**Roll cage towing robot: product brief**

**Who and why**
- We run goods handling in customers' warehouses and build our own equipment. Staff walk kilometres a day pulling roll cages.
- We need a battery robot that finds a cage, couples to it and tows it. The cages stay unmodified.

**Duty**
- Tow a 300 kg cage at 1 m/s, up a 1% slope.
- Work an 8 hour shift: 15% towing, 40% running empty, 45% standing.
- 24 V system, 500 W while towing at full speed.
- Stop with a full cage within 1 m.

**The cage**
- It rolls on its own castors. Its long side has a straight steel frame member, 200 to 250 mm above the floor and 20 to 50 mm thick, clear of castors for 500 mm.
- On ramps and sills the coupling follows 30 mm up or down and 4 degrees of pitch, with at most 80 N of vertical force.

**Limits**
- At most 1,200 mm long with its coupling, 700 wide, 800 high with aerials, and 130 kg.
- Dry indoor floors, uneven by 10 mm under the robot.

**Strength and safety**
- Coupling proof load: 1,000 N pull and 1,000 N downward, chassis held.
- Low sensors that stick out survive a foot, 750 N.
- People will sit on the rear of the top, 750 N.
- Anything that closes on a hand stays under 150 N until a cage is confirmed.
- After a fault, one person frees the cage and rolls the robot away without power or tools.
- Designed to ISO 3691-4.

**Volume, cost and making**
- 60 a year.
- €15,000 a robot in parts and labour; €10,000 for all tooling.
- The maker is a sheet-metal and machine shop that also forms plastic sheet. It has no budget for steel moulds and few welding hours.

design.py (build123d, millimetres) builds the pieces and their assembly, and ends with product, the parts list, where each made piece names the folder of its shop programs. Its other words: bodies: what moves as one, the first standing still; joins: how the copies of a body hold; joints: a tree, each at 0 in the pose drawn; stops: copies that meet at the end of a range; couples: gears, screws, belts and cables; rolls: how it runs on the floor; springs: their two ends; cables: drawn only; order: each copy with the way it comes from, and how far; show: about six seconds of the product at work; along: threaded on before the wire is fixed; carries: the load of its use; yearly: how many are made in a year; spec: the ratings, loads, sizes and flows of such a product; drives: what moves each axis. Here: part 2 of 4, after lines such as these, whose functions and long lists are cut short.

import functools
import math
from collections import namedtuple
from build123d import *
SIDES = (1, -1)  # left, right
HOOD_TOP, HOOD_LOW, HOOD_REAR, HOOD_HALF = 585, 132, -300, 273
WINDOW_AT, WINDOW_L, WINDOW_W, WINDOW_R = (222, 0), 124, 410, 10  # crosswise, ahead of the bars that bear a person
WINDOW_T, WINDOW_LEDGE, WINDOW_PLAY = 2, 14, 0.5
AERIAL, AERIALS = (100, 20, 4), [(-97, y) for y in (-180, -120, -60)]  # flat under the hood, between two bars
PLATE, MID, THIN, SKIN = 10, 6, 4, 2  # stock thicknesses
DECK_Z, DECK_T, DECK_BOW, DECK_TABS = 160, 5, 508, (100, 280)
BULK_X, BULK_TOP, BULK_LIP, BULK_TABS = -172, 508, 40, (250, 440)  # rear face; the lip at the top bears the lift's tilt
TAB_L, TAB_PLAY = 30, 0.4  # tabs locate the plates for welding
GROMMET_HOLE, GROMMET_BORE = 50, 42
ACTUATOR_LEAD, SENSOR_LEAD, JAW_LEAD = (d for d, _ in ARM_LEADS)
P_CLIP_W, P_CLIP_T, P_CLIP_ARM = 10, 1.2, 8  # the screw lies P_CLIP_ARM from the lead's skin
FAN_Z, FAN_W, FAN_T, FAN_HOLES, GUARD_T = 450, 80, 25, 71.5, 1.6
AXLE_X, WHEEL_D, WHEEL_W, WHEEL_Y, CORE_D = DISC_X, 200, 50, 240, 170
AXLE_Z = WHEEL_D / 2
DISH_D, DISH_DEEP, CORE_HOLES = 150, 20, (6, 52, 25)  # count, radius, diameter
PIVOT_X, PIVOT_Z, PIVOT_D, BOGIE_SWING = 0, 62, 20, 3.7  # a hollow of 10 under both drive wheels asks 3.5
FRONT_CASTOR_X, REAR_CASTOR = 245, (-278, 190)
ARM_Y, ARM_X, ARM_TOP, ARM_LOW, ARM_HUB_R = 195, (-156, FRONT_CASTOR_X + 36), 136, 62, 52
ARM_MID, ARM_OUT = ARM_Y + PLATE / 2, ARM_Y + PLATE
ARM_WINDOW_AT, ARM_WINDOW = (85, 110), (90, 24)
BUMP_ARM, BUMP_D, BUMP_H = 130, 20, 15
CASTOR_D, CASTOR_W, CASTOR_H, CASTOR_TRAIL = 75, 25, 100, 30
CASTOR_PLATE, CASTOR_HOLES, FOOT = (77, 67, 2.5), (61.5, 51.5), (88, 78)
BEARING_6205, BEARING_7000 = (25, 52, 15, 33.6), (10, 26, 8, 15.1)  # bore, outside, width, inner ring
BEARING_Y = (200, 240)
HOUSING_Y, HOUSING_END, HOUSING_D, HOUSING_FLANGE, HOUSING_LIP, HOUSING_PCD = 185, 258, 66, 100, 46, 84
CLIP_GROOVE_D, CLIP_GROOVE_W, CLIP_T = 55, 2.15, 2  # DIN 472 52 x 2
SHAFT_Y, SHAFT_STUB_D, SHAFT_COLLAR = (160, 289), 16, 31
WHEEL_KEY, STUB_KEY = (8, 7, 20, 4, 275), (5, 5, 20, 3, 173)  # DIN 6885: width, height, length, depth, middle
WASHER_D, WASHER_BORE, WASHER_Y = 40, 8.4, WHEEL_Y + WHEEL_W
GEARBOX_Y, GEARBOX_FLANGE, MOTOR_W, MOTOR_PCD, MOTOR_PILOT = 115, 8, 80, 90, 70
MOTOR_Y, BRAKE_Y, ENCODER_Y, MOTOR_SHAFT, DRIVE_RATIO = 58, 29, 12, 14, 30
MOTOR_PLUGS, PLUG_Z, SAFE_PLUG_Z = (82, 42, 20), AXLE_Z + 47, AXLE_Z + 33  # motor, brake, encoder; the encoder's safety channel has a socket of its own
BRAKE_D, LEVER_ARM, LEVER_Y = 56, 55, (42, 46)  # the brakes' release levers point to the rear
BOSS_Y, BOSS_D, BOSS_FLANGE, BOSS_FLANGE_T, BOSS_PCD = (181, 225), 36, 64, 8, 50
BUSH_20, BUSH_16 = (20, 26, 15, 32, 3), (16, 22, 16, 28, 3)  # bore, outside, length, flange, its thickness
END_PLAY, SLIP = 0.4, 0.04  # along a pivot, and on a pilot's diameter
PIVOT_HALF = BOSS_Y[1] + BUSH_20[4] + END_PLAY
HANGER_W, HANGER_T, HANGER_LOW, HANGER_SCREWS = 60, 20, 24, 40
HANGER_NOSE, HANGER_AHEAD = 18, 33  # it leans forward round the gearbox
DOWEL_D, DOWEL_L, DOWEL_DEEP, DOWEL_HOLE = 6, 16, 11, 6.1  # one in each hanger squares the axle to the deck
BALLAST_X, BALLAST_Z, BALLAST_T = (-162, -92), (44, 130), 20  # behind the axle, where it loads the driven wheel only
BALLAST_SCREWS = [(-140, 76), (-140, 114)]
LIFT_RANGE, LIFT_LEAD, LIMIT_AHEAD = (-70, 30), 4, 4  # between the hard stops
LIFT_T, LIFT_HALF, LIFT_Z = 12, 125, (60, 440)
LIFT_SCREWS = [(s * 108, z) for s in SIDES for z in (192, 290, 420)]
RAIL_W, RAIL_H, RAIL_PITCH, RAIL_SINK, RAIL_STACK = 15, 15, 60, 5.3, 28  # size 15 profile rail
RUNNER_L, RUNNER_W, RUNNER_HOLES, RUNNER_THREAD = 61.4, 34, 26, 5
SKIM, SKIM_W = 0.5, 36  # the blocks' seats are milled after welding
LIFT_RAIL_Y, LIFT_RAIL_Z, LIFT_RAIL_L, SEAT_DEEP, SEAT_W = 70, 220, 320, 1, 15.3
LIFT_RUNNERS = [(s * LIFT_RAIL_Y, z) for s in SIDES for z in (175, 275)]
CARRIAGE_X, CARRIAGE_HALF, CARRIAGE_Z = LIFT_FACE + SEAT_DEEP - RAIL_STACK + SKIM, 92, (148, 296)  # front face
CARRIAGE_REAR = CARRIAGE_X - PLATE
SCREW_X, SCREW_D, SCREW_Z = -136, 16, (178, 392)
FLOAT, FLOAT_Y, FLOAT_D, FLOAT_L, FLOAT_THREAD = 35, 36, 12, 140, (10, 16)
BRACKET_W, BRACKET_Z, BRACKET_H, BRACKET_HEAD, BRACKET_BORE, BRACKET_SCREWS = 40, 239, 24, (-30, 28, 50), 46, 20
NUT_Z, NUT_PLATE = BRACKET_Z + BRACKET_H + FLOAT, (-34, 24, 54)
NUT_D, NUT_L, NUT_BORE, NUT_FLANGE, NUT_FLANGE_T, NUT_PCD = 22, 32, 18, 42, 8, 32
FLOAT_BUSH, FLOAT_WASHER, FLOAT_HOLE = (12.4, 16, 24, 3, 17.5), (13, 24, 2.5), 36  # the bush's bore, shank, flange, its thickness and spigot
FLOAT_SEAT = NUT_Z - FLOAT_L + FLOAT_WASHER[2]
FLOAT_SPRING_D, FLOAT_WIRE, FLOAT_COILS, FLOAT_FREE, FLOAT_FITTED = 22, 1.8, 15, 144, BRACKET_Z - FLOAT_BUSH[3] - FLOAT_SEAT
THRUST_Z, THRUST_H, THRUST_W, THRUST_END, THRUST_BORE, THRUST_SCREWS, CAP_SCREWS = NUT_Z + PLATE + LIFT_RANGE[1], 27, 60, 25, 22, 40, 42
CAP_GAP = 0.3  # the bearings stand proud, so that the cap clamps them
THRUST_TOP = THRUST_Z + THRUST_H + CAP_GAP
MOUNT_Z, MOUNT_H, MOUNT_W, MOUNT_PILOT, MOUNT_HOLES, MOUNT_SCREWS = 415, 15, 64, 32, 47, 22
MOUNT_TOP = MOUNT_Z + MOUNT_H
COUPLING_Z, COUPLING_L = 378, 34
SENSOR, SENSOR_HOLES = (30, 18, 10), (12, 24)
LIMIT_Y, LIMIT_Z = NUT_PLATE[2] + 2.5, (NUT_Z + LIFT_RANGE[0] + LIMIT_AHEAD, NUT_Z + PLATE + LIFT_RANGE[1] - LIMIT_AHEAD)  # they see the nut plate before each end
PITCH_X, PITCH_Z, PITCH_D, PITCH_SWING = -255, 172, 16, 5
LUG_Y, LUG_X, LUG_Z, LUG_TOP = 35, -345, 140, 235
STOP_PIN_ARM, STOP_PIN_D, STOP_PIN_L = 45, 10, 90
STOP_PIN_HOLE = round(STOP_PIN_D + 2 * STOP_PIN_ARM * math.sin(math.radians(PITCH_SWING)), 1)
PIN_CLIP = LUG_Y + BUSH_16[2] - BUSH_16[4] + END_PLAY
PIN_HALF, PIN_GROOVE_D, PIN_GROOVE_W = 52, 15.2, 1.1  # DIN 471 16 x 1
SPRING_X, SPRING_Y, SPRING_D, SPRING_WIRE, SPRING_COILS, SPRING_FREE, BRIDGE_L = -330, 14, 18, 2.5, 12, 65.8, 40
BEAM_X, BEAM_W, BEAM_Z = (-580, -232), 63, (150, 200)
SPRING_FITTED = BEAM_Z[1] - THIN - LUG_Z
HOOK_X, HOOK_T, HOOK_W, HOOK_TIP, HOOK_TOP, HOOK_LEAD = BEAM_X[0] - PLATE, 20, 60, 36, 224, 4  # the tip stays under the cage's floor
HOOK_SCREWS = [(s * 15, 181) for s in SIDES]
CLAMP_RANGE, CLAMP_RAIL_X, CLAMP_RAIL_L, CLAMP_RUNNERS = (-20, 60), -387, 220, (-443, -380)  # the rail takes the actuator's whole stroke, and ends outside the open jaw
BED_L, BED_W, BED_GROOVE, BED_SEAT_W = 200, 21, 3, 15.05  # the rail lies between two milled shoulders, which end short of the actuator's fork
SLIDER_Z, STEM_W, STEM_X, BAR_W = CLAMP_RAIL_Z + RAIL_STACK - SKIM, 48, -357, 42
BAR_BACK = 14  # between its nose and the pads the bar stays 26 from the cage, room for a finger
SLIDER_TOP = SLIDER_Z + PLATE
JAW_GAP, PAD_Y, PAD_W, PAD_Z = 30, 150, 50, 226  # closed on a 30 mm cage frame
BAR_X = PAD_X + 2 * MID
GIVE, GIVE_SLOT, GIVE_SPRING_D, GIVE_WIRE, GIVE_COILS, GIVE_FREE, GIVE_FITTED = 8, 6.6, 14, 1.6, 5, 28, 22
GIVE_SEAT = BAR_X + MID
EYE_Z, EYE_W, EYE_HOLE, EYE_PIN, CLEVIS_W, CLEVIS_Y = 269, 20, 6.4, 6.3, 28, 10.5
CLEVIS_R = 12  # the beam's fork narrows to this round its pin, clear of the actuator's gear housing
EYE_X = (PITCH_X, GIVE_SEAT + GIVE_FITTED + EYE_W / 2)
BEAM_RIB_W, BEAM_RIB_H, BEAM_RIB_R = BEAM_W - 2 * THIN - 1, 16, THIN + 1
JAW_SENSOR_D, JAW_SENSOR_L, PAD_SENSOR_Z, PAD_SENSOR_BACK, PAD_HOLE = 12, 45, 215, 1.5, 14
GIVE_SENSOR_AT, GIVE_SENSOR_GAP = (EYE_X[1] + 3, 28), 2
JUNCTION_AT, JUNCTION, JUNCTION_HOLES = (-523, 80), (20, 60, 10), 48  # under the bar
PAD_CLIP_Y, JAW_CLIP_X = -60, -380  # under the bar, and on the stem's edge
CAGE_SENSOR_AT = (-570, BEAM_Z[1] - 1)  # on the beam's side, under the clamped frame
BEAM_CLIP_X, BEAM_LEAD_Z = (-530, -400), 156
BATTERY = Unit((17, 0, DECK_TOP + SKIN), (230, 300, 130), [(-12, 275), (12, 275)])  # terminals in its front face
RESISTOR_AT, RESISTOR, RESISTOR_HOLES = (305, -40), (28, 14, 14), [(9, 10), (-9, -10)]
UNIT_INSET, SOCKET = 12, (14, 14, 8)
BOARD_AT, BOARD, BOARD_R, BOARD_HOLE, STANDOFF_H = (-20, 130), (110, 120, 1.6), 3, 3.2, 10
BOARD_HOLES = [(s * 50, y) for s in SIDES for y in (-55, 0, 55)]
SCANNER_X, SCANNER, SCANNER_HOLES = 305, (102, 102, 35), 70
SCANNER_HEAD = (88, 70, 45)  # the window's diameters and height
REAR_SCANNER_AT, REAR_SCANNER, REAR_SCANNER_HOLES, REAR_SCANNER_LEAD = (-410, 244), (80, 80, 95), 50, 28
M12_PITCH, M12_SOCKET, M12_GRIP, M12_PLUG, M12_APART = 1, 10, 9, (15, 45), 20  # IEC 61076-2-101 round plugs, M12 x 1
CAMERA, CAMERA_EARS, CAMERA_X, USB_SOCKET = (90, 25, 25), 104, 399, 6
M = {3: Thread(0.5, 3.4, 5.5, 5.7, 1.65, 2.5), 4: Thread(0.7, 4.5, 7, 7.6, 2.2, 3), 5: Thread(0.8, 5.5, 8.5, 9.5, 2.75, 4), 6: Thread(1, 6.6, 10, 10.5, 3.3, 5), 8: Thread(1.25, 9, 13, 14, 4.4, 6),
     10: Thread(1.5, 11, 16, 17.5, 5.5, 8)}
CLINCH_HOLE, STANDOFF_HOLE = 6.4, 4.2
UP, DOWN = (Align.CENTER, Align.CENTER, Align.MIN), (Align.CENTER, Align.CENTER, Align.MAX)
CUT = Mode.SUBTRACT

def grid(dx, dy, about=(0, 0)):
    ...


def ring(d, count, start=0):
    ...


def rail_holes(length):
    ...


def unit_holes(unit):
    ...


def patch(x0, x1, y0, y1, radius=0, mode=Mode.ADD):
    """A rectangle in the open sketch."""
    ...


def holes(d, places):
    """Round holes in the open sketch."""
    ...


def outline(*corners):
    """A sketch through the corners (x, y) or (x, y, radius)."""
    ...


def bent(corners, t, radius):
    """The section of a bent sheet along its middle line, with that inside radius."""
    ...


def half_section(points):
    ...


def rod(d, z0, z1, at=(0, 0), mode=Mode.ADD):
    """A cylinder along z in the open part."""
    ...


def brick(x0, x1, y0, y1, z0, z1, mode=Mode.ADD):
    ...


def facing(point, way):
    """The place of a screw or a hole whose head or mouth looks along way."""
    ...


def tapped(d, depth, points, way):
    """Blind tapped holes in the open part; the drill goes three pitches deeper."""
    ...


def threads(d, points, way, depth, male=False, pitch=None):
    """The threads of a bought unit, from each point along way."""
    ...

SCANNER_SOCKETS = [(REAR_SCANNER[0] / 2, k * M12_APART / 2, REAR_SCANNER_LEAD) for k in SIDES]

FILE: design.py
# ---------------------------------------------------------------- running gear; z of the round pieces is the distance from the robot's middle

HOUSING_SCREWS = ring(HOUSING_PCD, 4)
BOSS_SCREWS = ring(BOSS_PCD, 3, 90)
MOTOR_SCREWS = ring(MOTOR_PCD, 4, 45)
ARM_TAPS = [(AXLE_X + x, AXLE_Z + z) for x, z in HOUSING_SCREWS] + [(PIVOT_X + x, PIVOT_Z + z) for x, z in BOSS_SCREWS]
HANGER_THREAD, END_THREAD = 17, 18


def make_pivot_hanger():
    top, rear, front = DECK_Z - PIVOT_Z, HANGER_AHEAD - HANGER_W / 2, HANGER_AHEAD + HANGER_W / 2
    with BuildPart() as hanger:
        with BuildSketch():
            add(outline((-HANGER_NOSE, -HANGER_LOW, 12), (HANGER_NOSE, -HANGER_LOW, 12), (front, top - 24, 20), (front, top), (rear, top), (rear, 33, 20), (-HANGER_NOSE, 3, 20)))
        extrude(amount=HANGER_T / 2, both=True)
        Hole((PIVOT_D + SLIP / 2) / 2)
        chamfer(hanger.edges().filter_by(GeomType.CIRCLE).filter_by(lambda e: e.radius < 11), 0.4)
        tapped(8, HANGER_THREAD, [(HANGER_AHEAD + k * HANGER_SCREWS / 2, top, 0) for k in SIDES], (0, 1, 0))
        with Locations(facing((HANGER_AHEAD, top, 0), (0, 1, 0))):
            Cylinder(DOWEL_D / 2, DOWEL_DEEP + 2, align=DOWN, mode=CUT)
        with Locations(facing((0, -HANGER_LOW, 0), (0, -1, 0))):
            Cylinder(6 / 2, HANGER_LOW, align=DOWN, mode=CUT)
    return hanger.part


def make_pivot_shaft():
    with BuildPart() as shaft:
        rod(PIVOT_D, -PIVOT_HALF, PIVOT_HALF)  # ground g6 as sold
        chamfer(shaft.edges().filter_by(GeomType.CIRCLE), 1)
        for s in SIDES:
            tapped(8, END_THREAD, [(0, 0, s * PIVOT_HALF)], (0, 0, s))
    return shaft.part


def make_bogie_arm():
    rear, front = ARM_X
    low = CASTOR_H + PLATE
    with BuildPart() as arm:
        with BuildSketch():
            add(outline((rear, ARM_LOW, 10), (PIVOT_X + 24, ARM_LOW, 40), (FRONT_CASTOR_X - FOOT[0] / 2 - 6, low), (front, low), (front, ARM_TOP, 10), (rear, ARM_TOP, 10)))
            with Locations((AXLE_X, AXLE_Z)):
                Circle(ARM_HUB_R)
            with Locations((PIVOT_X, PIVOT_Z)):
                Circle(BOSS_FLANGE / 2)
            patch(FRONT_CASTOR_X - TAB_L / 2, FRONT_CASTOR_X + TAB_L / 2, CASTOR_H + 3, low)
            with Locations(ARM_WINDOW_AT):
                SlotOverall(*ARM_WINDOW, mode=CUT)
            holes(HOUSING_D, [(AXLE_X, AXLE_Z)])
            holes(BOSS_D, [(PIVOT_X, PIVOT_Z)])
            holes(6, ARM_TAPS)
            holes(M[8].clear, BALLAST_SCREWS)
        extrude(amount=PLATE)
    return arm.part


def make_castor_foot():
    with BuildPart() as foot:
        with BuildSketch():
            RectangleRounded(*FOOT, 8)
            Rectangle(TAB_L + TAB_PLAY, PLATE + TAB_PLAY, mode=CUT)
            holes(8, grid(*CASTOR_HOLES))
        extrude(amount=PLATE)
    return foot.part


def make_ballast_plate():
    with BuildPart() as plate:
        with BuildSketch() as sketch:
            patch(*BALLAST_X, *BALLAST_Z, 6)
            holes(HOUSING_FLANGE + 6, [(AXLE_X, AXLE_Z)])
            holes(M[8].clear, BALLAST_SCREWS)
        extrude(amount=BALLAST_T)
    return plate.part


BOSS = [(BUSH_20[1], BOSS_Y[0], 0.6), (BOSS_D - SLIP, BOSS_Y[0], 1), (BOSS_D - SLIP, ARM_OUT), (BOSS_FLANGE, ARM_OUT, 0.5), (BOSS_FLANGE, ARM_OUT + BOSS_FLANGE_T, 0.5),
        (BOSS_D, ARM_OUT + BOSS_FLANGE_T), (BOSS_D, BOSS_Y[1], 0.5), (BUSH_20[1], BOSS_Y[1], 0.6)]


def make_pivot_boss():
    with BuildPart() as boss:
        revolve(half_section(BOSS), Axis.Z)
        for at in BOSS_SCREWS:
            rod(M[6].clear, ARM_OUT, BOSS_Y[1], at, CUT)
    return boss.part


SEAT_END = BEARING_Y[1] + BEARING_6205[2]
HOUSING_OUTSIDE = [(HOUSING_FLANGE, HOUSING_Y, 0.5), (HOUSING_FLANGE, ARM_Y, 0.5), (HOUSING_D - SLIP, ARM_Y), (HOUSING_D - SLIP, HOUSING_END, 1)]
HOUSING_INSIDE = [(HOUSING_LIP, HOUSING_END), (HOUSING_LIP, SEAT_END), (BEARING_6205[1], SEAT_END), (BEARING_6205[1], HOUSING_Y, 1)]


def make_bearing_housing():
    with BuildPart() as housing:
        revolve(half_section(HOUSING_OUTSIDE + HOUSING_INSIDE), Axis.Z)
        rod(CLIP_GROOVE_D, BEARING_Y[0] - CLIP_GROOVE_W, BEARING_Y[0], mode=CUT)
        for at in HOUSING_SCREWS:
            rod(M[6].clear, HOUSING_Y, ARM_Y, at, CUT)
    return housing.part


# The bearing seats are 25 k6, the wheel's seat and the stub f7.
WHEEL_SHAFT = [(0, SHAFT_Y[0]), (SHAFT_STUB_D - SLIP / 2, SHAFT_Y[0], 1), (SHAFT_STUB_D - SLIP / 2, BEARING_Y[0] - 2), (BEARING_6205[0], BEARING_Y[0] - 2, 1), (BEARING_6205[0], BEARING_Y[0] + BEARING_6205[2]),
               (SHAFT_COLLAR, BEARING_Y[0] + BEARING_6205[2], 0.5), (SHAFT_COLLAR, BEARING_Y[1], 0.5), (BEARING_6205[0], BEARING_Y[1]), (BEARING_6205[0], SEAT_END + 1),
               (BEARING_6205[0] - SLIP, SEAT_END + 2), (BEARING_6205[0] - SLIP, SHAFT_Y[1], 1), (0, SHAFT_Y[1])]
KEYWAYS = [(WHEEL_KEY, BEARING_6205[0]), (STUB_KEY, SHAFT_STUB_D)]


def make_wheel_shaft():
    with BuildPart() as shaft:
        revolve(half_section(WHEEL_SHAFT), Axis.Z)
        for (width, _, length, depth, middle), d in KEYWAYS:
            with BuildSketch(Plane.YZ.offset(d / 2 - depth)):
                with Locations((0, middle)):
                    SlotOverall(length, width, rotation=90)
            extrude(amount=2 * depth, mode=CUT)
        tapped(8, END_THREAD, [(0, 0, SHAFT_Y[1])], (0, 0, 1))
    return shaft.part


HUB_Y = WHEEL_Y + DISH_DEEP
HUB_KEYWAY = BEARING_6205[0] / 2 + 3.3
CORE_OUTSIDE = [(CORE_D, WHEEL_Y, 1), (CORE_D, WASHER_Y, 1)]
CORE_INSIDE = [(BEARING_6205[0], WASHER_Y, 0.5), (BEARING_6205[0], HUB_Y, 0.5), (DISH_D, HUB_Y), (DISH_D, WHEEL_Y, 1)]


def make_wheel_core():
    with BuildPart() as core:
        revolve(half_section(CORE_OUTSIDE + CORE_INSIDE), Axis.Z)
        brick(0, HUB_KEYWAY, -WHEEL_KEY[0] / 2, WHEEL_KEY[0] / 2, HUB_Y, WASHER_Y, CUT)
        for at in ring(2 * CORE_HOLES[1], CORE_HOLES[0], 30):
            rod(CORE_HOLES[2], HUB_Y, WASHER_Y, at, CUT)
    return core.part


SPACER_D, SPACER_BORE = 33, 25.2  # it bears on the inner ring only


def make_wheel_spacer():
    with BuildPart() as spacer:
        rod(SPACER_D, SEAT_END, HUB_Y)
        Hole(SPACER_BORE / 2, 2 * HUB_Y)
    return spacer.part


def make_end_washer(t=THIN):
    with BuildPart() as washer:
        with BuildSketch():
            Circle(WASHER_D / 2)
            Circle(WASHER_BORE / 2, mode=CUT)
        extrude(amount=t)
    return washer.part


def make_wheel_washer():
    return make_end_washer(MID)


BAND_D, BAND_GRIP = 176, 0.1  # the tyre's steel band is sold under size, and its seat is knurled


def make_tyre():
    with BuildPart() as tyre:
        rod(WHEEL_D, WHEEL_Y, WASHER_Y)
        fillet(tyre.edges().filter_by(GeomType.CIRCLE), 4)
        rod(BAND_D, WHEEL_Y, WASHER_Y, mode=CUT)
    return tyre.part


GEARBOX_FACE = HOUSING_Y - GEARBOX_FLANGE
SUN_END = GEARBOX_Y + 16


def make_gearbox_case():
    with BuildPart() as case:
        with BuildSketch(Plane.XY.offset(GEARBOX_Y)):
            RectangleRounded(MOTOR_W, MOTOR_W, 8)
            holes(M[6].cap + 1, HOUSING_SCREWS)  # the flange's screws pass here
        extrude(amount=12)
        rod(64, GEARBOX_Y + 12, GEARBOX_FACE)
        rod(HOUSING_FLANGE, GEARBOX_FACE, HOUSING_Y)
        rod(BEARING_6205[1] - SLIP, HOUSING_Y, HOUSING_Y + 4)  # pilot, with the lip seal inside
        rod(MOTOR_PILOT, GEARBOX_Y, GEARBOX_Y + 4, mode=CUT)
        rod(28.2, GEARBOX_Y, SUN_END, mode=CUT)
        rod(50.4, SUN_END, SHAFT_Y[0] - 2, mode=CUT)
        rod(30.1, SUN_END, ARM_Y, mode=CUT)
        for at in HOUSING_SCREWS:
            rod(M[6].clear, GEARBOX_FACE, HOUSING_Y, at, CUT)
        for at in MOTOR_SCREWS:
            rod(5, GEARBOX_Y, GEARBOX_Y + 12, at, CUT)
    return case.part


def make_gearbox_output():
    with BuildPart() as output:
        rod(50, SUN_END + 0.2, SHAFT_Y[0] - 2.2)  # planet carrier
        rod(30, SUN_END + 0.2, HOUSING_Y + 5)
        rod(SHAFT_STUB_D, SHAFT_Y[0] - 1, ARM_Y, mode=CUT)
        brick(0, SHAFT_STUB_D / 2 + 2.3, -STUB_KEY[0] / 2, STUB_KEY[0] / 2, SHAFT_Y[0], ARM_Y, CUT)
    return output.part


def make_gearbox_input():
    with BuildPart() as sun:
        rod(28, GEARBOX_Y + 4.5, SUN_END)  # clamping hub of the sun wheel
        rod(MOTOR_SHAFT, GEARBOX_Y, SUN_END - 1, mode=CUT)
    return sun.part


def motor_plug(z):
    brick(-12, 12, AXLE_Z - PLUG_Z - 6, -23, z - 6, z + 6)


def make_motor_stator():
    with BuildPart() as stator:
        with BuildSketch(Plane.XY.offset(GEARBOX_Y)):
            RectangleRounded(MOTOR_W, MOTOR_W, 8)
            holes(M[5].clear, MOTOR_SCREWS)
        extrude(amount=-8)
        rod(MOTOR_W - 2, MOTOR_Y, GEARBOX_Y)
        rod(MOTOR_PILOT - SLIP, GEARBOX_Y, GEARBOX_Y + 3)
        motor_plug(MOTOR_PLUGS[0])
        rod(45, MOTOR_Y + 7, GEARBOX_Y - 9, mode=CUT)
        rod(MOTOR_SHAFT + 0.1, MOTOR_Y, SUN_END, mode=CUT)
    return stator.part


def make_motor_rotor():
    with BuildPart() as rotor:
        rod(MOTOR_SHAFT, ENCODER_Y + 3, SUN_END - 2)
        rod(44, MOTOR_Y + 7.2, GEARBOX_Y - 9.2)  # magnets
        rod(40, MOTOR_Y - 5, MOTOR_Y - 0.2)  # brake disc
        rod(34, ENCODER_Y + 7, ENCODER_Y + 8)  # code disc
    return rotor.part


def make_motor_brake():
    with BuildPart() as brake:
        rod(BRAKE_D, BRAKE_Y, MOTOR_Y)
        motor_plug(MOTOR_PLUGS[1])
        rod(42, MOTOR_Y - 5.2, MOTOR_Y, mode=CUT)
        rod(15, BRAKE_Y, MOTOR_Y, mode=CUT)
    return brake.part


def make_brake_lever():
    """The brake's hand release; it points along +x, and is pulled toward the encoder."""
    with BuildPart() as lever:
        with BuildSketch(Plane.XY.offset(LEVER_Y[0])):
            Circle(BRAKE_D / 2 + 4)
            patch(0, LEVER_ARM + 5, -6, 6, 3)
            patch(-BRAKE_D, 14, -BRAKE_D, BRAKE_D, mode=CUT)
            Circle(BRAKE_D / 2, mode=CUT)
            holes(2, [(LEVER_ARM, 0)])
        extrude(amount=LEVER_Y[1] - LEVER_Y[0])
    return lever.part


def make_motor_encoder():
    with BuildPart() as encoder:
        rod(52, ENCODER_Y, BRAKE_Y)
        fillet(encoder.edges().group_by(Axis.Z)[0], 2)
        motor_plug(MOTOR_PLUGS[2])
        brick(8, 12, AXLE_Z - PLUG_Z + 6, AXLE_Z - SAFE_PLUG_Z - 6, ENCODER_Y, BRAKE_Y, CUT)  # between its two sockets
        rod(38, ENCODER_Y + 2, BRAKE_Y, mode=CUT)
    return encoder.part


def make_castor_plate():
    with BuildPart() as plate:
        with BuildSketch():
            RectangleRounded(*CASTOR_PLATE[:2], 6)
            holes(8.2, grid(*CASTOR_HOLES))
        extrude(amount=-CASTOR_PLATE[2])
        revolve(half_section([(0, -2.5), (36, -2.5), (46, -6.9), (10, -6.9), (10, -14.2), (15, -14.2), (10, -16.6), (0, -16.6)]), Axis.Z)  # upper race and king pin
    return plate.part


CASTOR_AXLE = (-CASTOR_TRAIL, 0, CASTOR_D / 2 - CASTOR_H)


def make_castor_fork():
    crown, hub, sheet = -11.5, 32, 2.5
    with BuildPart() as fork:
        with BuildSketch(Plane.XZ):
            with Locations(CASTOR_AXLE[::2]):
                Circle(10)
            patch(-25, 25, crown - 9, crown)
            make_hull()
        extrude(amount=hub / 2 + sheet, both=True)
        brick(-CASTOR_D, CASTOR_D, -hub / 2, hub / 2, -CASTOR_H, crown - sheet, CUT)
        revolve(half_section([(0, crown), (50, crown), (46, -7), (0, -7)]), Axis.Z)  # lower race
        rod(10.2, 0, crown - sheet, mode=CUT)
        with Locations(Location(CASTOR_AXLE, (90, 0, 0))):
            Cylinder(4, hub + 18)
        for s in SIDES:
            with BuildSketch(Plane((-CASTOR_TRAIL, s * (hub / 2 + sheet), CASTOR_AXLE[2]), (1, 0, 0), (0, s, 0))):
                RegularPolygon(6.5, 6, major_radius=False)
            extrude(amount=5)
    return fork.part


def make_castor_wheel():
    with BuildPart() as wheel:
        w = CASTOR_W / 2
        revolve(half_section([(8.2, -15.8), (18, -15.8), (18, -5), (52, -5), (56, -w), (CASTOR_D, -w, 3), (CASTOR_D, w, 3), (56, w), (52, 5), (18, 5), (18, 15.8), (8.2, 15.8)]), Axis.Z)
    return wheel.part


def make_bump_stop():
    with BuildPart() as stop:
        rod(BUMP_D, -BUMP_H, 0)
        fillet(stop.edges().group_by(Axis.Z)[0], 2)
        rod(6, 0, 8)
    return stop.part


# ---------------------------------------------------------------- gripper lift; the plates are drawn across (x) and up (y), seen from the front

LIFT_RAIL_SCREWS = [(s * LIFT_RAIL_Y, LIFT_RAIL_Z + k) for s in SIDES for k in rail_holes(LIFT_RAIL_L)]
LIFT_RUNNER_SCREWS = [p for at in LIFT_RUNNERS for p in grid(RUNNER_HOLES, RUNNER_HOLES, at)]
LIFT_BLOCK_SCREWS = [(s * THRUST_SCREWS / 2, THRUST_Z + THRUST_H / 2) for s in SIDES] + [(s * MOUNT_SCREWS / 2, MOUNT_Z + MOUNT_H / 2) for s in SIDES]
LIMIT_SCREWS = [(LIMIT_Y + k, z) for z in LIMIT_Z for k in SENSOR_HOLES]
BRACKET_HOLES = [(s * BRACKET_SCREWS / 2, BRACKET_Z + BRACKET_H / 2) for s in SIDES]
NUT_SCREWS = ring(NUT_PCD, 4, 45)
LIFT_SLOT = (BRACKET_W + 16, BRACKET_Z + LIFT_RANGE[0] - 1, BRACKET_Z + BRACKET_H + LIFT_RANGE[1] + FLOAT + 5, 6.5)  # its lower end is the carriage's hard stop
EDGE_THREAD, CAP_THREAD = 15, 10


def make_lift_plate():
    with BuildPart() as plate:
        with BuildSketch():
            patch(-LIFT_HALF, LIFT_HALF, *LIFT_Z, 8)
            patch(-LIFT_SLOT[0] / 2, LIFT_SLOT[0] / 2, *LIFT_SLOT[1:], CUT)
            holes(8, LIFT_SCREWS)
            holes(4, LIFT_RAIL_SCREWS)
            holes(3, LIMIT_SCREWS)
            holes(M[6].clear, LIFT_BLOCK_SCREWS)
        extrude(amount=LIFT_T)
        for s in SIDES:  # rail seats
            brick(s * LIFT_RAIL_Y - SEAT_W / 2, s * LIFT_RAIL_Y + SEAT_W / 2, *LIFT_Z, 0, SEAT_DEEP, CUT)
    return plate.part


def lift_block(rear, end, width, height):
    """A block round the lift screw, which is its z axis."""
    extrude(outline((rear - SCREW_X, -width / 2), (end, -width / 2, 5), (end, width / 2, 5), (rear - SCREW_X, width / 2)), amount=height)


def make_nut_bracket():
    """Its stem reaches through the lift plate to the carriage; the nut passes through its head."""
    rear, front, wide = BRACKET_HEAD
    half = [(CARRIAGE_X - SCREW_X, BRACKET_W / 2), (rear, BRACKET_W / 2, 9), (rear, wide, 10), (front, wide, 20)]
    with BuildPart() as bracket:
        with BuildSketch():
            add(outline(*half, *[(x, -y, *r) for x, y, *r in half[::-1]]))
            holes(BRACKET_BORE, [(0, 0)])
            holes(FLOAT_BUSH[1], [(0, s * FLOAT_Y) for s in SIDES])
        extrude(amount=BRACKET_H)
        chamfer(bracket.edges().group_by(Axis.Z)[0].filter_by(GeomType.CIRCLE).filter_by(lambda e: e.radius < FLOAT_BUSH[1] / 2 + 0.1), 0.4)
        tapped(8, HANGER_THREAD, [(CARRIAGE_X - SCREW_X, y, z - BRACKET_Z) for y, z in BRACKET_HOLES], (-1, 0, 0))
    return bracket.part


def make_nut_plate():
    rear, front, wide = NUT_PLATE
    with BuildPart() as plate:
        with BuildSketch():
            patch(rear, front, -wide, wide, 3)
            holes(NUT_BORE, [(0, 0)])
            holes(5, NUT_SCREWS)
            holes(FLOAT_THREAD[0], [(0, s * FLOAT_Y) for s in SIDES])
        extrude(amount=PLATE)
    return plate.part


BUSH_GRIP = 0.08  # the shank's interference
SPIGOT_END, SHANK_END = FLOAT_SEAT + FLOAT - BRACKET_Z, BRACKET_H - 1
FLOAT_BUSH_OUTSIDE = [(FLOAT_BUSH[4], SPIGOT_END, 1), (FLOAT_BUSH[4], -FLOAT_BUSH[3]), (FLOAT_BUSH[2], -FLOAT_BUSH[3]), (FLOAT_BUSH[2], 0), (FLOAT_BUSH[1] + BUSH_GRIP, 0), (FLOAT_BUSH[1] + BUSH_GRIP, SHANK_END, 0.6)]


def make_float_bush():
    """The shank guides the bolt; the spigot guides the spring, and is the float's lower stop."""
    with BuildPart() as bush:
        revolve(half_section([(FLOAT_BUSH[0], SPIGOT_END), *FLOAT_BUSH_OUTSIDE, (FLOAT_BUSH[0], SHANK_END)]), Axis.Z)
    return bush.part


def make_float_bolt():
    """Its shoulder ends at z = 0."""
    thread, length = FLOAT_THREAD
    with BuildPart() as bolt:
        revolve(half_section([(0, -FLOAT_L - 9), (18, -FLOAT_L - 9, 1), (18, -FLOAT_L), (FLOAT_D, -FLOAT_L), (FLOAT_D, 0, 0.2), (thread, 0), (thread, length, 1), (0, length)]), Axis.Z)
        with BuildSketch(Plane.XY.offset(-FLOAT_L - 9)):
            RegularPolygon(3, 6, major_radius=False)
        extrude(amount=5, mode=CUT)
    return bolt.part


def make_float_spring():
    with BuildPart() as spring:
        rod(FLOAT_SPRING_D, 0, FLOAT_FITTED)
        rod(FLOAT_SPRING_D - 2 * FLOAT_WIRE, 0, FLOAT_FITTED, mode=CUT)
    return spring.part


THRUST_SEAT = THRUST_H + CAP_GAP - 2 * BEARING_7000[2]


def make_thrust_block():
    with BuildPart() as block:
        lift_block(BULK_X, THRUST_END, THRUST_W, THRUST_H)
        rod(THRUST_BORE, 0, THRUST_H, mode=CUT)
        rod(BEARING_7000[1], THRUST_SEAT, THRUST_H, mode=CUT)
        chamfer(block.edges().group_by(Axis.Z)[-1].filter_by(GeomType.CIRCLE).sort_by(SortBy.RADIUS)[-1], 0.4)
        tapped(4, CAP_THREAD, [(0, s * CAP_SCREWS / 2, THRUST_H) for s in SIDES], (0, 0, 1))
        tapped(6, EDGE_THREAD, [(BULK_X - SCREW_X, s * THRUST_SCREWS / 2, THRUST_H / 2) for s in SIDES], (-1, 0, 0))
    return block.part

def make_bearing_cap():
    with BuildPart() as cap:
        with BuildSketch():
            RectangleRounded(38, THRUST_W - 4, 10)
            Circle(THRUST_BORE / 2, mode=CUT)
            holes(M[4].clear, [(0, s * CAP_SCREWS / 2) for s in SIDES])
        extrude(amount=THIN)
    return cap.part


def make_motor_mount():
    with BuildPart() as mount:
        lift_block(BULK_X, MOUNT_W / 2, MOUNT_W, MOUNT_H)
        rod(MOUNT_PILOT, 0, MOUNT_H, mode=CUT)
        chamfer(mount.edges().group_by(Axis.Z)[-1].filter_by(GeomType.CIRCLE).sort_by(SortBy.RADIUS)[-1], 0.4)
        for at in grid(MOUNT_HOLES, MOUNT_HOLES):
            rod(5, 0, MOUNT_H, at, CUT)
        tapped(6, EDGE_THREAD, [(BULK_X - SCREW_X, s * MOUNT_SCREWS / 2, MOUNT_H / 2) for s in SIDES], (-1, 0, 0))
    return mount.part


def make_lead_screw():
    """Tr16 x 4, with the journal machined by its maker."""
    with BuildPart() as screw:
        seat = THRUST_Z + THRUST_SEAT
        revolve(half_section([(0, SCREW_Z[0]), (SCREW_D, SCREW_Z[0], 2), (SCREW_D, THRUST_Z, 0.5), (14, THRUST_Z), (14, seat), (10, seat), (10, THRUST_TOP + 10), (8, THRUST_TOP + 10), (8, SCREW_Z[1], 0.5), (0, SCREW_Z[1])]), Axis.Z)
    return screw.part


def make_lead_nut():
    with BuildPart() as nut:
        with BuildSketch():
            Circle(NUT_FLANGE / 2)
            holes(M[5].clear, NUT_SCREWS)
        extrude(amount=-NUT_FLANGE_T)
        rod(NUT_D, 0, -NUT_L)
        rod(SCREW_D + 0.1, 0, -NUT_L, mode=CUT)
    return nut.part


def make_lock_nut():
    with BuildPart() as nut:
        rod(14.5, 0, 5)
        with BuildSketch(Plane.XY.offset(5)):
            RegularPolygon(8, 6, major_radius=False)
        extrude(amount=4)
        rod(10, 0, 9, mode=CUT)
    return nut.part


def make_coupling():
    with BuildPart() as coupling:
        rod(25, 0, COUPLING_L)
        with Locations(*[(0, 0, COUPLING_L / 2 + k * 4) for k in SIDES]):
            Torus(12.5, 1, mode=CUT)
        rod(8, 0, COUPLING_L / 2 - 2, mode=CUT)
        rod(10, COUPLING_L / 2 + 1, COUPLING_L, mode=CUT)
    return coupling.part


LIFT_MOTOR_L, LIFT_PLUG_Z = 138, 95


def make_lift_motor():
    with BuildPart() as motor:
        with BuildSketch():
            RectangleRounded(60, 60, 5)
            holes(M[5].clear, grid(MOUNT_HOLES, MOUNT_HOLES))
        extrude(amount=6)
        revolve(half_section([(10.1, -3), (MOUNT_PILOT - SLIP, -3, 0.5), (MOUNT_PILOT - SLIP, 0), (52, 0), (52, 50, 1), (48, 50), (48, 120, 2), (36, 120), (36, LIFT_MOTOR_L, 2), (0, LIFT_MOTOR_L), (0, 20), (10.1, 20)]), Axis.Z)
        brick(20, 32, -8, 8, LIFT_PLUG_Z - 7, LIFT_PLUG_Z + 7)
    return motor.part


def make_lift_motor_shaft():
    with BuildPart() as shaft:
        rod(10, COUPLING_Z + COUPLING_L / 2 + 2 - MOUNT_TOP, 19.8)
    return shaft.part


def rail_section(play=0):
    w, waist, h = RAIL_W / 2 + play, 5.5 + play, RAIL_H
    half = [(w, -play), (w, 0.45 * h), (waist, 0.58 * h), (waist, 0.68 * h), (w, 0.8 * h), (w, h + play)]
    return Plane.YZ * outline(*half, *[(-y, z) for y, z in half[::-1]])


def make_profile_rail(length):
    with BuildPart() as rail:
        extrude(rail_section(), amount=length / 2, both=True)
        with Locations(*[(x, 0, RAIL_H) for x in rail_holes(length)]):
            CounterBoreHole(M[4].clear / 2, 7.5 / 2, RAIL_SINK)
    return rail.part


RUNNER_TAPS = [(*p, RAIL_STACK) for p in grid(RUNNER_HOLES, RUNNER_HOLES)]


def make_runner_block():
    with BuildPart() as runner:
        brick(-19.7, 19.7, -RUNNER_W / 2, RUNNER_W / 2, 4.3, RAIL_STACK)
        brick(-RUNNER_L / 2, RUNNER_L / 2, 0.5 - RUNNER_W / 2, RUNNER_W / 2 - 0.5, 4.5, RAIL_STACK - 1)  # end caps with wipers
        extrude(rail_section(0.05), amount=RUNNER_L, both=True, mode=CUT)
        for x, y, z in RUNNER_TAPS:
            rod(4, z - RUNNER_THREAD, z, (x, y), CUT)
    return runner.part


def make_carriage_plate():
    with BuildPart() as plate:
        with BuildSketch():
            patch(-CARRIAGE_HALF, CARRIAGE_HALF, *CARRIAGE_Z, 8)
            with Locations(*[(s * (LUG_Y + PLATE / 2), PITCH_Z + 12) for s in SIDES]):
                Rectangle(PLATE + TAB_PLAY, TAB_L + TAB_PLAY, mode=CUT)
            holes(M[4].clear, LIFT_RUNNER_SCREWS)
            holes(M[8].clear, BRACKET_HOLES)
        extrude(amount=PLATE)
        for s in SIDES:  # seats of the blocks
            brick(s * LIFT_RAIL_Y - SKIM_W / 2, s * LIFT_RAIL_Y + SKIM_W / 2, *CARRIAGE_Z, PLATE - SKIM, PLATE, CUT)
    return plate.part


def make_carriage_lug():
    with BuildPart() as lug:
        with BuildSketch():
            add(outline((PITCH_X, LUG_Z, 30), (CARRIAGE_REAR, CARRIAGE_Z[0] + 4), (CARRIAGE_REAR, LUG_TOP), (CARRIAGE_REAR - 20, LUG_TOP, 10), (LUG_X, PITCH_Z + 8, 10), (LUG_X, LUG_Z)))
            patch(CARRIAGE_REAR, CARRIAGE_X - 3, PITCH_Z + 12 - TAB_L / 2, PITCH_Z + 12 + TAB_L / 2)
            holes(BUSH_16[1], [(PITCH_X, PITCH_Z)])
            holes(STOP_PIN_HOLE, [(PITCH_X - STOP_PIN_ARM, PITCH_Z)])
        extrude(amount=PLATE)
    return lug.part


SPRING_SEATS = [(SPRING_X, s * SPRING_Y) for s in SIDES]


def make_spring_bridge():
    with BuildPart() as bridge:
        with BuildSketch():
            patch(LUG_X, LUG_X + BRIDGE_L, -LUG_Y - PLATE - MID, LUG_Y + PLATE + MID, 3)
            holes(6, SPRING_SEATS)
        extrude(amount=MID)
    return bridge.part


# ---------------------------------------------------------------- gripper

CLAMP_RAIL_SCREWS = [(CLAMP_RAIL_X + k, 0) for k in rail_holes(CLAMP_RAIL_L)]
CLAMP_RUNNER_SCREWS = [p for x in CLAMP_RUNNERS for p in grid(RUNNER_HOLES, RUNNER_HOLES, (x, 0))]
SLIDER_FIXTURE = [(BAR_X + BAR_BACK + BAR_W / 3, s * PAD_Y / 2) for s in SIDES]  # the plate is screwed down here while its seat is milled
JUNCTION_SCREWS = [(JUNCTION_AT[0], JUNCTION_AT[1] + k * JUNCTION_HOLES / 2) for k in SIDES]
PAD_CLIP_SCREW, JAW_CLIP_SCREW, CLIP_THREAD = (JUNCTION_AT[0] + SENSOR_LEAD / 2 + P_CLIP_ARM, PAD_CLIP_Y), (JAW_CLIP_X, STEM_W / 2, PLATE / 2), 8
JAW_LEAD_Z, PAD_SENSOR_AT = SLIDER_Z + PLATE / 2 - JAW_LEAD / 2 - P_CLIP_ARM, (0, PAD_SENSOR_Z - PAD_Z)
CAGE_SENSOR_SCREWS = [(CAGE_SENSOR_AT[0], CAGE_SENSOR_AT[1] - k) for k in SENSOR_HOLES]
BEAM_CLIP_SCREWS = [(x, BEAM_LEAD_Z + SENSOR_LEAD / 2 + P_CLIP_ARM) for x in BEAM_CLIP_X]


def make_pitch_pin():
    with BuildPart() as pin:
        rod(PITCH_D, -PIN_HALF, PIN_HALF)  # ground g6 as sold
        chamfer(pin.edges().filter_by(GeomType.CIRCLE), 0.8)
        for s in SIDES:
            rod(2 * PITCH_D, s * PIN_CLIP, s * (PIN_CLIP + PIN_GROOVE_W), mode=CUT)
        rod(PIN_GROOVE_D, 1 - PIN_HALF, PIN_HALF - 1)
    return pin.part


def make_pitch_spring():
    with BuildPart() as spring:
        rod(SPRING_D, 0, SPRING_FITTED)
        rod(SPRING_D - 2 * SPRING_WIRE, 0, SPRING_FITTED, mode=CUT)
    return spring.part


def make_gripper_beam():
    (low, top), side = BEAM_Z, BEAM_W / 2 - THIN / 2
    with BuildPart() as beam:
        extrude(Plane.YZ.offset(BEAM_X[0]) * bent([(-side, low), (-side, top - THIN / 2), (side, top - THIN / 2), (side, low)], THIN, THIN), amount=BEAM_X[1] - BEAM_X[0], dir=(1, 0, 0))
        with BuildSketch(Plane.XY.offset(top)):
            for d, places in ((M[6].clear, CLAMP_RAIL_SCREWS), (6, SPRING_SEATS)):
                with Locations(*places):
                    Circle(d / 2)
        extrude(amount=-THIN, mode=CUT)
        with BuildSketch(Plane.XZ):
            for d, x in ((PITCH_D + SLIP, PITCH_X), (STOP_PIN_D, PITCH_X - STOP_PIN_ARM)):
                with Locations((x, PITCH_Z)):
                    Circle(d / 2)
        extrude(amount=BEAM_W, both=True, mode=CUT)
        with BuildSketch(Plane.XZ):
            for d, places in ((3, CAGE_SENSOR_SCREWS), (4, BEAM_CLIP_SCREWS)):
                with Locations(*places):
                    Circle(d / 2)
        extrude(amount=-BEAM_W, mode=CUT)
    return beam.part


def make_rail_bed():
    with BuildPart() as bed:
        Box(BED_L, BED_W, PLATE, align=UP)
        brick(-BED_L, BED_L, -BED_SEAT_W / 2, BED_SEAT_W / 2, PLATE - BED_GROOVE, PLATE, CUT)
        for x in rail_holes(CLAMP_RAIL_L):
            rod(4, 0, PLATE, (x, 0), CUT)
    return bed.part


def make_beam_end_plate():
    with BuildPart() as plate:
        with BuildSketch():
            patch(-BEAM_W / 2 - THIN, BEAM_W / 2 + THIN, BEAM_Z[0] - THIN, BEAM_Z[1], 4)
            holes(8, HOOK_SCREWS)
        extrude(amount=PLATE)
    return plate.part


HOOK = [(-HOOK_W / 2, BEAM_Z[0], 4), (HOOK_W / 2, BEAM_Z[0], 4), (HOOK_W / 2, BEAM_Z[1], 30), (HOOK_TIP / 2, HOOK_TOP, 8), (-HOOK_TIP / 2, HOOK_TOP, 8), (-HOOK_W / 2, BEAM_Z[1], 30)]


def make_hook():
    with BuildPart() as hook:
        with BuildSketch():
            add(outline(*HOOK))
            holes(M[8].clear, HOOK_SCREWS)
        extrude(amount=-HOOK_T)
        extrude(Plane.YZ * outline((HOOK_TOP - HOOK_LEAD, 0), (HOOK_TOP, 0), (HOOK_TOP, -HOOK_LEAD)), amount=HOOK_W, both=True, mode=CUT)  # lead-in behind the cage's frame
    return hook.part


def make_beam_clevis():
    """One cheek of the actuator's fork; the pin lies at the origin."""
    foot = BEAM_Z[1] - EYE_Z
    with BuildPart() as cheek:
        with BuildSketch():
            add(outline((-CLEVIS_W / 2, foot), (CLEVIS_W / 2, foot), (CLEVIS_R, 0), (-CLEVIS_R, 0)))
            Circle(CLEVIS_R)
            Circle(EYE_HOLE / 2, mode=CUT)
        extrude(amount=MID)
    return cheek.part


def make_beam_rib():
    """It passes the fork's load from the beam's web to its flanges; the origin lies on the web's underside."""
    half = BEAM_RIB_W / 2
    with BuildPart() as rib:
        with BuildSketch():
            add(outline((-half, -BEAM_RIB_H), (half, -BEAM_RIB_H), (half, 0, BEAM_RIB_R), (-half, 0, BEAM_RIB_R)))
        extrude(amount=MID)
    return rib.part


def make_slider_clevis():
    """One cheek of the rod's fork; the pin lies at the origin, where the spring holds it against the slot's end."""
    seat, foot, r = GIVE_SEAT - EYE_X[1], SLIDER_TOP - EYE_Z, EYE_W / 2
    with BuildPart() as cheek:
        with BuildSketch():
            add(outline((seat, foot), (r, foot), (r, r, r), (seat, r)))
            with Locations((-GIVE / 2, 0)):
                SlotOverall(GIVE + EYE_PIN, GIVE_SLOT, mode=CUT)
        extrude(amount=MID)
    return cheek.part


def make_spring_lug():
    """It closes the rod's fork; the spring's axis is its z axis."""
    with BuildPart() as lug:
        with BuildSketch():
            patch(-CLEVIS_Y - MID, CLEVIS_Y + MID, SLIDER_TOP - EYE_Z, EYE_W / 2)
            holes(6, [(0, 0)])
        extrude(amount=MID)
    return lug.part


def make_clamp_spring():
    with BuildPart() as spring:
        rod(GIVE_SPRING_D, 0, GIVE_FITTED)
        rod(GIVE_SPRING_D - 2 * GIVE_WIRE, 0, GIVE_FITTED, mode=CUT)
    return spring.part


def make_slider_plate():
    horn, tip, face = PAD_Y - PAD_W / 2 + 4, PAD_Y + PAD_W / 2 - 4, BAR_X + BAR_BACK
    half = [(BAR_X, STEM_W / 2, 5), (face, STEM_W / 2 + BAR_BACK, 8), (face, horn - BAR_BACK, 8), (BAR_X, horn), (BAR_X, tip), (face + BAR_BACK, tip, 8), (face + BAR_W, STEM_W / 2, 12), (STEM_X, STEM_W / 2, 5)]
    with BuildPart() as plate:
        with BuildSketch():
            add(outline(*half, *[(x, -y, *r) for x, y, *r in half[::-1]]))
            holes(M[4].clear, CLAMP_RUNNER_SCREWS)
            holes(M[6].clear, SLIDER_FIXTURE)
            holes(JAW_SENSOR_D, [GIVE_SENSOR_AT])
            holes(4, [PAD_CLIP_SCREW])
            holes(3, JUNCTION_SCREWS)
        extrude(amount=PLATE)
        tapped(4, CLIP_THREAD, [JAW_CLIP_SCREW], (0, 1, 0))
        brick(BAR_X, STEM_X, -SKIM_W / 2, SKIM_W / 2, 0, SKIM, CUT)  # seat of the blocks
    return plate.part


def make_pad_plate():
    with BuildPart() as plate:
        with BuildSketch():
            RectangleRounded(PAD_W, PAD_W, 5)
            holes(JAW_SENSOR_D, [PAD_SENSOR_AT])
        extrude(amount=MID)
    return plate.part


def make_clamp_pad():
    with BuildPart() as pad:
        with BuildSketch():
            RectangleRounded(PAD_W - 2, PAD_W - 2, 4)
            holes(PAD_HOLE, [PAD_SENSOR_AT])
        extrude(amount=MID)
    return pad.part


def make_jaw_sensor():
    """It senses toward +z from z = 0."""
    with BuildPart() as sensor:
        rod(JAW_SENSOR_D, 0, -JAW_SENSOR_L)
        chamfer(sensor.edges().filter_by(GeomType.CIRCLE), 0.6)
    return sensor.part


def make_sensor_junction():
    with BuildPart() as junction:
        with BuildSketch():
            RectangleRounded(*JUNCTION[:2], 2)
            holes(M[3].clear, [(0, k * JUNCTION_HOLES / 2) for k in SIDES])
        extrude(amount=-JUNCTION[2])
    return junction.part


ACTUATOR_OFF, ACTUATOR_TUBE, ACTUATOR_GEAR, QUICK_RELEASE_Y = 38, 160, (14, 44), -34  # with the jaw open the tube stays 25 from the fork, room for a finger


def make_clamp_actuator():
    """The rear pin lies along y at the origin; the rod points to +z, the motor lies at +x."""
    with BuildPart() as housing:
        with BuildSketch(Plane.XY.offset(ACTUATOR_GEAR[0])):
            with Locations((ACTUATOR_OFF / 2, 0)):
                SlotCenterToCenter(ACTUATOR_OFF, 44)
        extrude(amount=ACTUATOR_GEAR[1] - ACTUATOR_GEAR[0])
        brick(-EYE_W / 2, EYE_W / 2, -EYE_W / 2, EYE_W / 2, 0, ACTUATOR_GEAR[0])
        rod(33, ACTUATOR_GEAR[1], ACTUATOR_TUBE)
        rod(36, ACTUATOR_TUBE - 14, ACTUATOR_TUBE)
        rod(42, ACTUATOR_GEAR[1], ACTUATOR_GEAR[1] + 66, (ACTUATOR_OFF, 0))  # the 3 A motor
        rod(EYE_W + 0.2, ACTUATOR_GEAR[1], ACTUATOR_TUBE, mode=CUT)
        with Locations(Location((ACTUATOR_OFF + 22, 0, sum(ACTUATOR_GEAR) / 2), (0, 90, 0))):
            Cylinder(5, 12)  # cable gland
        with Locations(facing((ACTUATOR_OFF / 2, QUICK_RELEASE_Y, sum(ACTUATOR_GEAR) / 2), (0, 1, 0))):
            Cylinder(5, 14, align=UP)  # seat of the quick release's cable
        with Locations(Rotation(90, 0, 0)):
            Cylinder(EYE_W / 2, EYE_W)
            Cylinder(EYE_HOLE / 2, EYE_W, mode=CUT)
    return housing.part


def make_clamp_actuator_rod():
    with BuildPart() as ram:
        rod(EYE_W, -150, EYE_W / 2)
        chamfer(ram.edges().group_by(Axis.Z)[-1], 1.5)
        with Locations(Rotation(90, 0, 0)):
            Cylinder(EYE_HOLE / 2, 2 * EYE_W, mode=CUT)
    return ram.part


CLEVIS_SPAN = 2 * (CLEVIS_Y + MID) + END_PLAY


def make_clevis_pin(sleeve=0):
    span = CLEVIS_SPAN + sleeve
    with BuildPart() as pin:
        revolve(half_section([(0, 2), (10, 2, 0.5), (10, 0), (EYE_PIN, 0), (EYE_PIN, -span), (5, -span), (5, -span - 0.75), (EYE_PIN, -span - 0.75), (EYE_PIN, -span - 3, 0.6), (0, -span - 3)]), Axis.Z)
    return pin.part


# ---------------------------------------------------------------- electrical units


def make_unit(unit, fins=0):
    """A closed unit with four M4 holes in its base and keyed sockets on top."""
    length, width, height = unit.size
    with BuildPart() as case:
        Box(length, width, height, align=UP)
        fillet(case.edges().filter_by(Axis.Z), 4)
        if fins:
            with Locations((0, 0, height)):
                with GridLocations(0, (width - 16) / fins, 1, fins):
                    Box(length - 44, (width - 16) / fins / 2, 24, mode=CUT)
        with Locations(*[(*p, height) for p in unit.sockets]):
            Box(*SOCKET, align=UP)
        for x, y in unit_holes(unit):
            rod(4, 0, 10, (x - unit.at[0], y - unit.at[1]), CUT)
    return case.part


def unit_threads(unit):
    return threads(4, [(x - unit.at[0], y - unit.at[1], 0) for x, y in unit_holes(unit)], (0, 0, 1), 10)


def make_battery():
    length, width, height = BATTERY.size
    with BuildPart() as pack:
        Box(length, width, height, align=UP)
        fillet(pack.edges(), 5)
        for y, z in BATTERY.sockets:
            with Locations((length / 2, y, z - BATTERY.at[2])):
                Box(16, 20, 20)
    return pack.part


def make_resistor():
    length, width, height = RESISTOR
    with BuildPart() as resistor:
        Box(length, width, height, align=UP)
        fillet(resistor.edges().filter_by(Axis.X).group_by(Axis.Z)[-1], 4)
        with BuildSketch():
            with Locations(*RESISTOR_HOLES):
                Rectangle(10, 8)
            holes(M[3].clear, RESISTOR_HOLES)
        extrude(amount=2)
        with Locations(Location((0, 0, height / 2), (0, 90, 0))):
            Cylinder(2, length + 16)  # its two tags
    return resistor.part


def make_control_board():
    with BuildPart() as board:
        with BuildSketch():
            RectangleRounded(*BOARD[:2], BOARD_R)
            holes(BOARD_HOLE, BOARD_HOLES)
        extrude(amount=BOARD[2])
    return board.part


def make_front_scanner():
    """It hangs under the deck; the base's face is z = 0."""
    with BuildPart() as scanner:
        Box(*SCANNER, align=DOWN)
        fillet(scanner.edges().filter_by(Axis.Z), 16)
        brick(-SCANNER[0] / 2 - 10, 0, -14, 14, -30, -14)
        for at in grid(SCANNER_HOLES, SCANNER_HOLES):
            rod(5, 0, -12, at, CUT)
    return scanner.part


def make_scanner_window():
    wide, narrow, height = SCANNER_HEAD
    with BuildPart() as window:
        revolve(half_section([(0, 0), (wide, 0), (narrow, 8 - height), (narrow + 4, 8 - height), (narrow + 4, -height, 2), (0, -height)]), Axis.Z)
    return window.part


def make_rear_scanner():
    """It looks toward -x; its two sockets point to +x."""
    length, width, height = REAR_SCANNER
    with BuildPart() as scanner:
        with BuildSketch():
            add(outline((0, -width / 2), (length / 2, -width / 2, 8), (length / 2, width / 2, 8), (0, width / 2)))
            Circle(width / 2)
        extrude(amount=height / 2)
        revolve(half_section([(0, height / 2), (length - 8, height / 2), (length - 20, height - 14), (length - 14, height - 14), (length - 14, height, 5), (0, height)]), Axis.Z)
        with Locations(*[facing(at, (1, 0, 0)) for at in SCANNER_SOCKETS]):
            Cylinder(12 / 2, M12_SOCKET, align=UP)
        for k in SIDES:
            rod(4, 0, 10, (k * REAR_SCANNER_HOLES / 2, 0), CUT)
    return scanner.part


def make_round_plug():
    """Its nut's mouth lies at z = 0."""
    d, length = M12_PLUG
    with BuildPart() as plug:
        revolve(half_section([(0, M12_GRIP), (12, M12_GRIP), (12, 0), (d, 0, 0.5), (d, 14, 0.5), (d - 2, 14), (d - 2, 32), (8, length), (0, length)]), Axis.Z)
    return plug.part


def make_depth_camera():
    """It looks along +z from z = 0."""
    length, width, depth = CAMERA
    with BuildPart() as camera:
        with BuildSketch():
            SlotOverall(length + 2, width)
        extrude(amount=-depth)
        with BuildSketch():
            SlotOverall(CAMERA_EARS + 12, 12)
            holes(4, [(s * CAMERA_EARS / 2, 0) for s in SIDES])
        extrude(amount=-8)
        brick(-7, 7, -4, 4, -depth, -depth - USB_SOCKET)
        for x, d in ((-32, 9), (-12, 11), (18, 9), (32, 7)):  # two imagers, projector, colour lens
            rod(d, 0, -1.5, (x, 0), CUT)
    return camera.part


def make_proximity_sensor():
    """It senses toward -x from x = 0."""
    length, width, height = SENSOR
    with BuildPart() as sensor:
        with BuildSketch():
            patch(0, length, -width / 2, width / 2, 1.5)
            holes(M[3].clear, [(x, 0) for x in SENSOR_HOLES])
        extrude(amount=height)
    return sensor.part


DISPLAY, TAPE_W, TAPE_T = (WINDOW_L - 2 * WINDOW_LEDGE - 6, WINDOW_W - 2 * WINDOW_LEDGE - 6, 14), 6, 1
DISPLAY_Z, DISPLAY_SOCKET = HOOD_TOP - WINDOW_T - TAPE_T, 35


def make_display_tape():
    with BuildPart() as tape:
        with BuildSketch():
            RectangleRounded(*DISPLAY[:2], 4)
            Rectangle(DISPLAY[0] - 2 * TAPE_W, DISPLAY[1] - 2 * TAPE_W, mode=CUT)
        extrude(amount=TAPE_T)
    return tape.part


def make_display():
    with BuildPart() as display:
        Box(*DISPLAY, align=DOWN)
        fillet(display.edges().filter_by(Axis.Z), 4)
        with Locations((DISPLAY_SOCKET, 0, -DISPLAY[2])):
            Box(14, 8, USB_SOCKET, align=DOWN)
    return display.part


def make_panel_body(thread, collar, behind):
    """The body of a panel fitting: its collar (diameter, height) in front of z = 0, its threaded barrel and contacts behind."""
    with BuildPart() as body:
        rod(collar[0], 0, collar[1])
        chamfer(body.edges().group_by(Axis.Z)[-1], 1)
        rod(thread, 0, -14)
        rod(thread - 2, -14, -behind)
    return body.part


def make_panel_nut(thread, flats):
    with BuildPart() as nut:
        with BuildSketch():
            RegularPolygon(flats / 2, 6, major_radius=False)
            Circle(thread / 2, mode=CUT)
        extrude(amount=4)
    return nut.part


STOP_COLLAR, STOP_DEEP, BUTTON_DEEP, PANEL_DEEP = (34, 7), 47, 32, 45


def make_stop_head():
    with BuildPart() as head:
        revolve(half_section([(0, STOP_COLLAR[1]), (32, STOP_COLLAR[1]), (38, 13), (40, 27), (36, 31), (0, 32)]), Axis.Z)
    return head.part


def make_isolator():
    with BuildPart() as switch:
        add(make_panel_body(22, (48, 6), PANEL_DEEP))
        brick(-5, 5, -22, 22, 5, 22)
    return switch.part


RELEASE_COLLAR = (22, 6)


def make_release_handle():
    with BuildPart() as handle:
        rod(12, RELEASE_COLLAR[1], 34)
        with Locations(Location((0, 0, 34), (0, 90, 0))):
            Cylinder(7, 56)
    return handle.part


def make_aerial():
    """Its glued face is z = 0."""
    with BuildPart() as aerial:
        with BuildSketch():
            RectangleRounded(*AERIAL[:2], 3)
        extrude(amount=-AERIAL[2])
    return aerial.part


def make_fan():
    with BuildPart() as fan:
        with BuildSketch():
            RectangleRounded(FAN_W, FAN_W, 4)
            Circle(FAN_W / 2 - 2, mode=CUT)
            Circle(17)
            with PolarLocations(27, 7):
                Rectangle(24, 2, rotation=20)
            holes(4, grid(FAN_HOLES, FAN_HOLES))
        extrude(amount=FAN_T)
    return fan.part


def make_fan_guard():
    with BuildPart() as guard:
        with BuildSketch():
            for r in range(38, 9, -7):
                Circle(r)
                Circle(r - 1.6, mode=CUT)
            with PolarLocations(28, 4, 45):
                Rectangle(39, 1.6)
            with Locations(*grid(FAN_HOLES, FAN_HOLES)):
                Circle(4)
                Circle(M[4].clear / 2, mode=CUT)
        extrude(amount=GUARD_T)
    return guard.part


def make_grommet(panel):
    hole, bore, lip = GROMMET_HOLE, GROMMET_BORE, GROMMET_HOLE + 6
    with BuildPart() as grommet:
        revolve(half_section([(bore, -2.5, 1), (lip, -2.5, 1), (lip, 0), (hole, 0), (hole, panel), (lip, panel), (lip, panel + 2.5, 1), (bore, panel + 2.5, 1)]), Axis.Z)
    return grommet.part


# ---------------------------------------------------------------- standard parts


@functools.cache
def make_cap_screw(d, length):
    with BuildPart() as screw:
        revolve(half_section([(0, -length), (d, -length, 0.1 * d), (d, 0), (M[d].cap, 0), (M[d].cap, d, 0.1 * d), (0, d)]), Axis.Z)
        with BuildSketch(Plane.XY.offset(d)):
            RegularPolygon(M[d].key / 2, 6, major_radius=False)
        extrude(amount=-0.55 * d, mode=CUT)
    return screw.part


@functools.cache
def make_button_screw(d, length):
    head, dome = M[d].button, M[d].dome
    with BuildPart() as screw:
        revolve(half_section([(0, -length), (d, -length, 0.1 * d), (d, 0), (head, 0), (head, 0.2 * dome), (0.8 * head, 0.65 * dome), (0.5 * head, dome), (0, dome)]), Axis.Z)
        with BuildSketch(Plane.XY.offset(dome)):
            RegularPolygon(0.3 * d, 6, major_radius=False)
        extrude(amount=-0.6 * dome, mode=CUT)
    return screw.part


@functools.cache
def make_hexagon_bolt(length):
    """M8."""
    with BuildPart() as bolt:
        with BuildSketch():
            RegularPolygon(6.5, 6, major_radius=False)
        extrude(amount=5.3)
        rod(8, 0, -length)
    return bolt.part


def make_nyloc_nut(d):
    flats, hexagon, height = {6: (10, 5.2, 7), 8: (13, 6.8, 9.2)}[d]
    with BuildPart() as nut:
        with BuildSketch():
            RegularPolygon(flats / 2, 6, major_radius=False)
        extrude(amount=hexagon)
        rod(flats - 1, hexagon, height)
        rod(d, 0, height, mode=CUT)
    return nut.part


def make_p_clip(d):
    """It lies on z = 0; the lead runs along y, and the screw is at +x."""
    screw = d / 2 + P_CLIP_ARM
    with BuildPart() as clip:
        with BuildSketch(Plane.XZ):
            patch(0, screw + P_CLIP_W / 2, 0, 2 * P_CLIP_T)
            with Locations((0, d / 2 + P_CLIP_T)):
                Circle(d / 2 + P_CLIP_T)
                Circle(d / 2, mode=CUT)
        extrude(amount=P_CLIP_W / 2, both=True)
        rod(4.4, 0, 2 * P_CLIP_T, (screw, 0), CUT)
    return clip.part


def make_sleeve(bore, outside, z0, z1):
    with BuildPart() as sleeve:
        rod(outside, z0, z1)
        if bore:
            rod(bore, z0, z1, mode=CUT)
    return sleeve.part


def make_dowel():
    with BuildPart() as dowel:
        rod(DOWEL_D, 0, DOWEL_L)
        chamfer(dowel.edges().filter_by(GeomType.CIRCLE), 0.6)
    return dowel.part


def make_clinch_nut():
    with BuildPart() as nut:
        revolve(half_section([(5, -0.9), (CLINCH_HOLE, -0.9), (CLINCH_HOLE, 0), (8.7, 0), (8.7, 2), (5, 2)]), Axis.Z)
    return nut.part


def make_inner_ring(bearing):
    return make_sleeve(bearing[0], bearing[3], 0, bearing[2])


def make_outer_ring(bearing):
    return make_sleeve(bearing[3] + 0.2, bearing[1], 0, bearing[2])


def make_bush(size):
    bore, outside, length, flange, t = size
    with BuildPart() as bush:
        revolve(half_section([(bore + SLIP, t, 0.6), (flange, t, 0.6), (flange, 0), (outside, 0), (outside, t - length, 0.6), (bore + SLIP, t - length, 0.6)]), Axis.Z)
    return bush.part


def make_circlip(inside, outside, t, gap):
    with BuildPart() as clip:
        with BuildSketch():
            Circle(outside / 2)
            Circle(inside / 2, mode=CUT)
            patch(-gap / 2, gap / 2, 0, -outside, mode=CUT)
        extrude(amount=t)
    return clip.part


def make_key(size):
    with BuildPart() as key:
        with BuildSketch(Plane.YZ):
            SlotOverall(size[2], size[0], rotation=90)
        extrude(amount=size[1])
    return key.part


# ---------------------------------------------------------------- assembly

X, Y, Z = Vector(1, 0, 0), Vector(0, 1, 0), Vector(0, 0, 1)
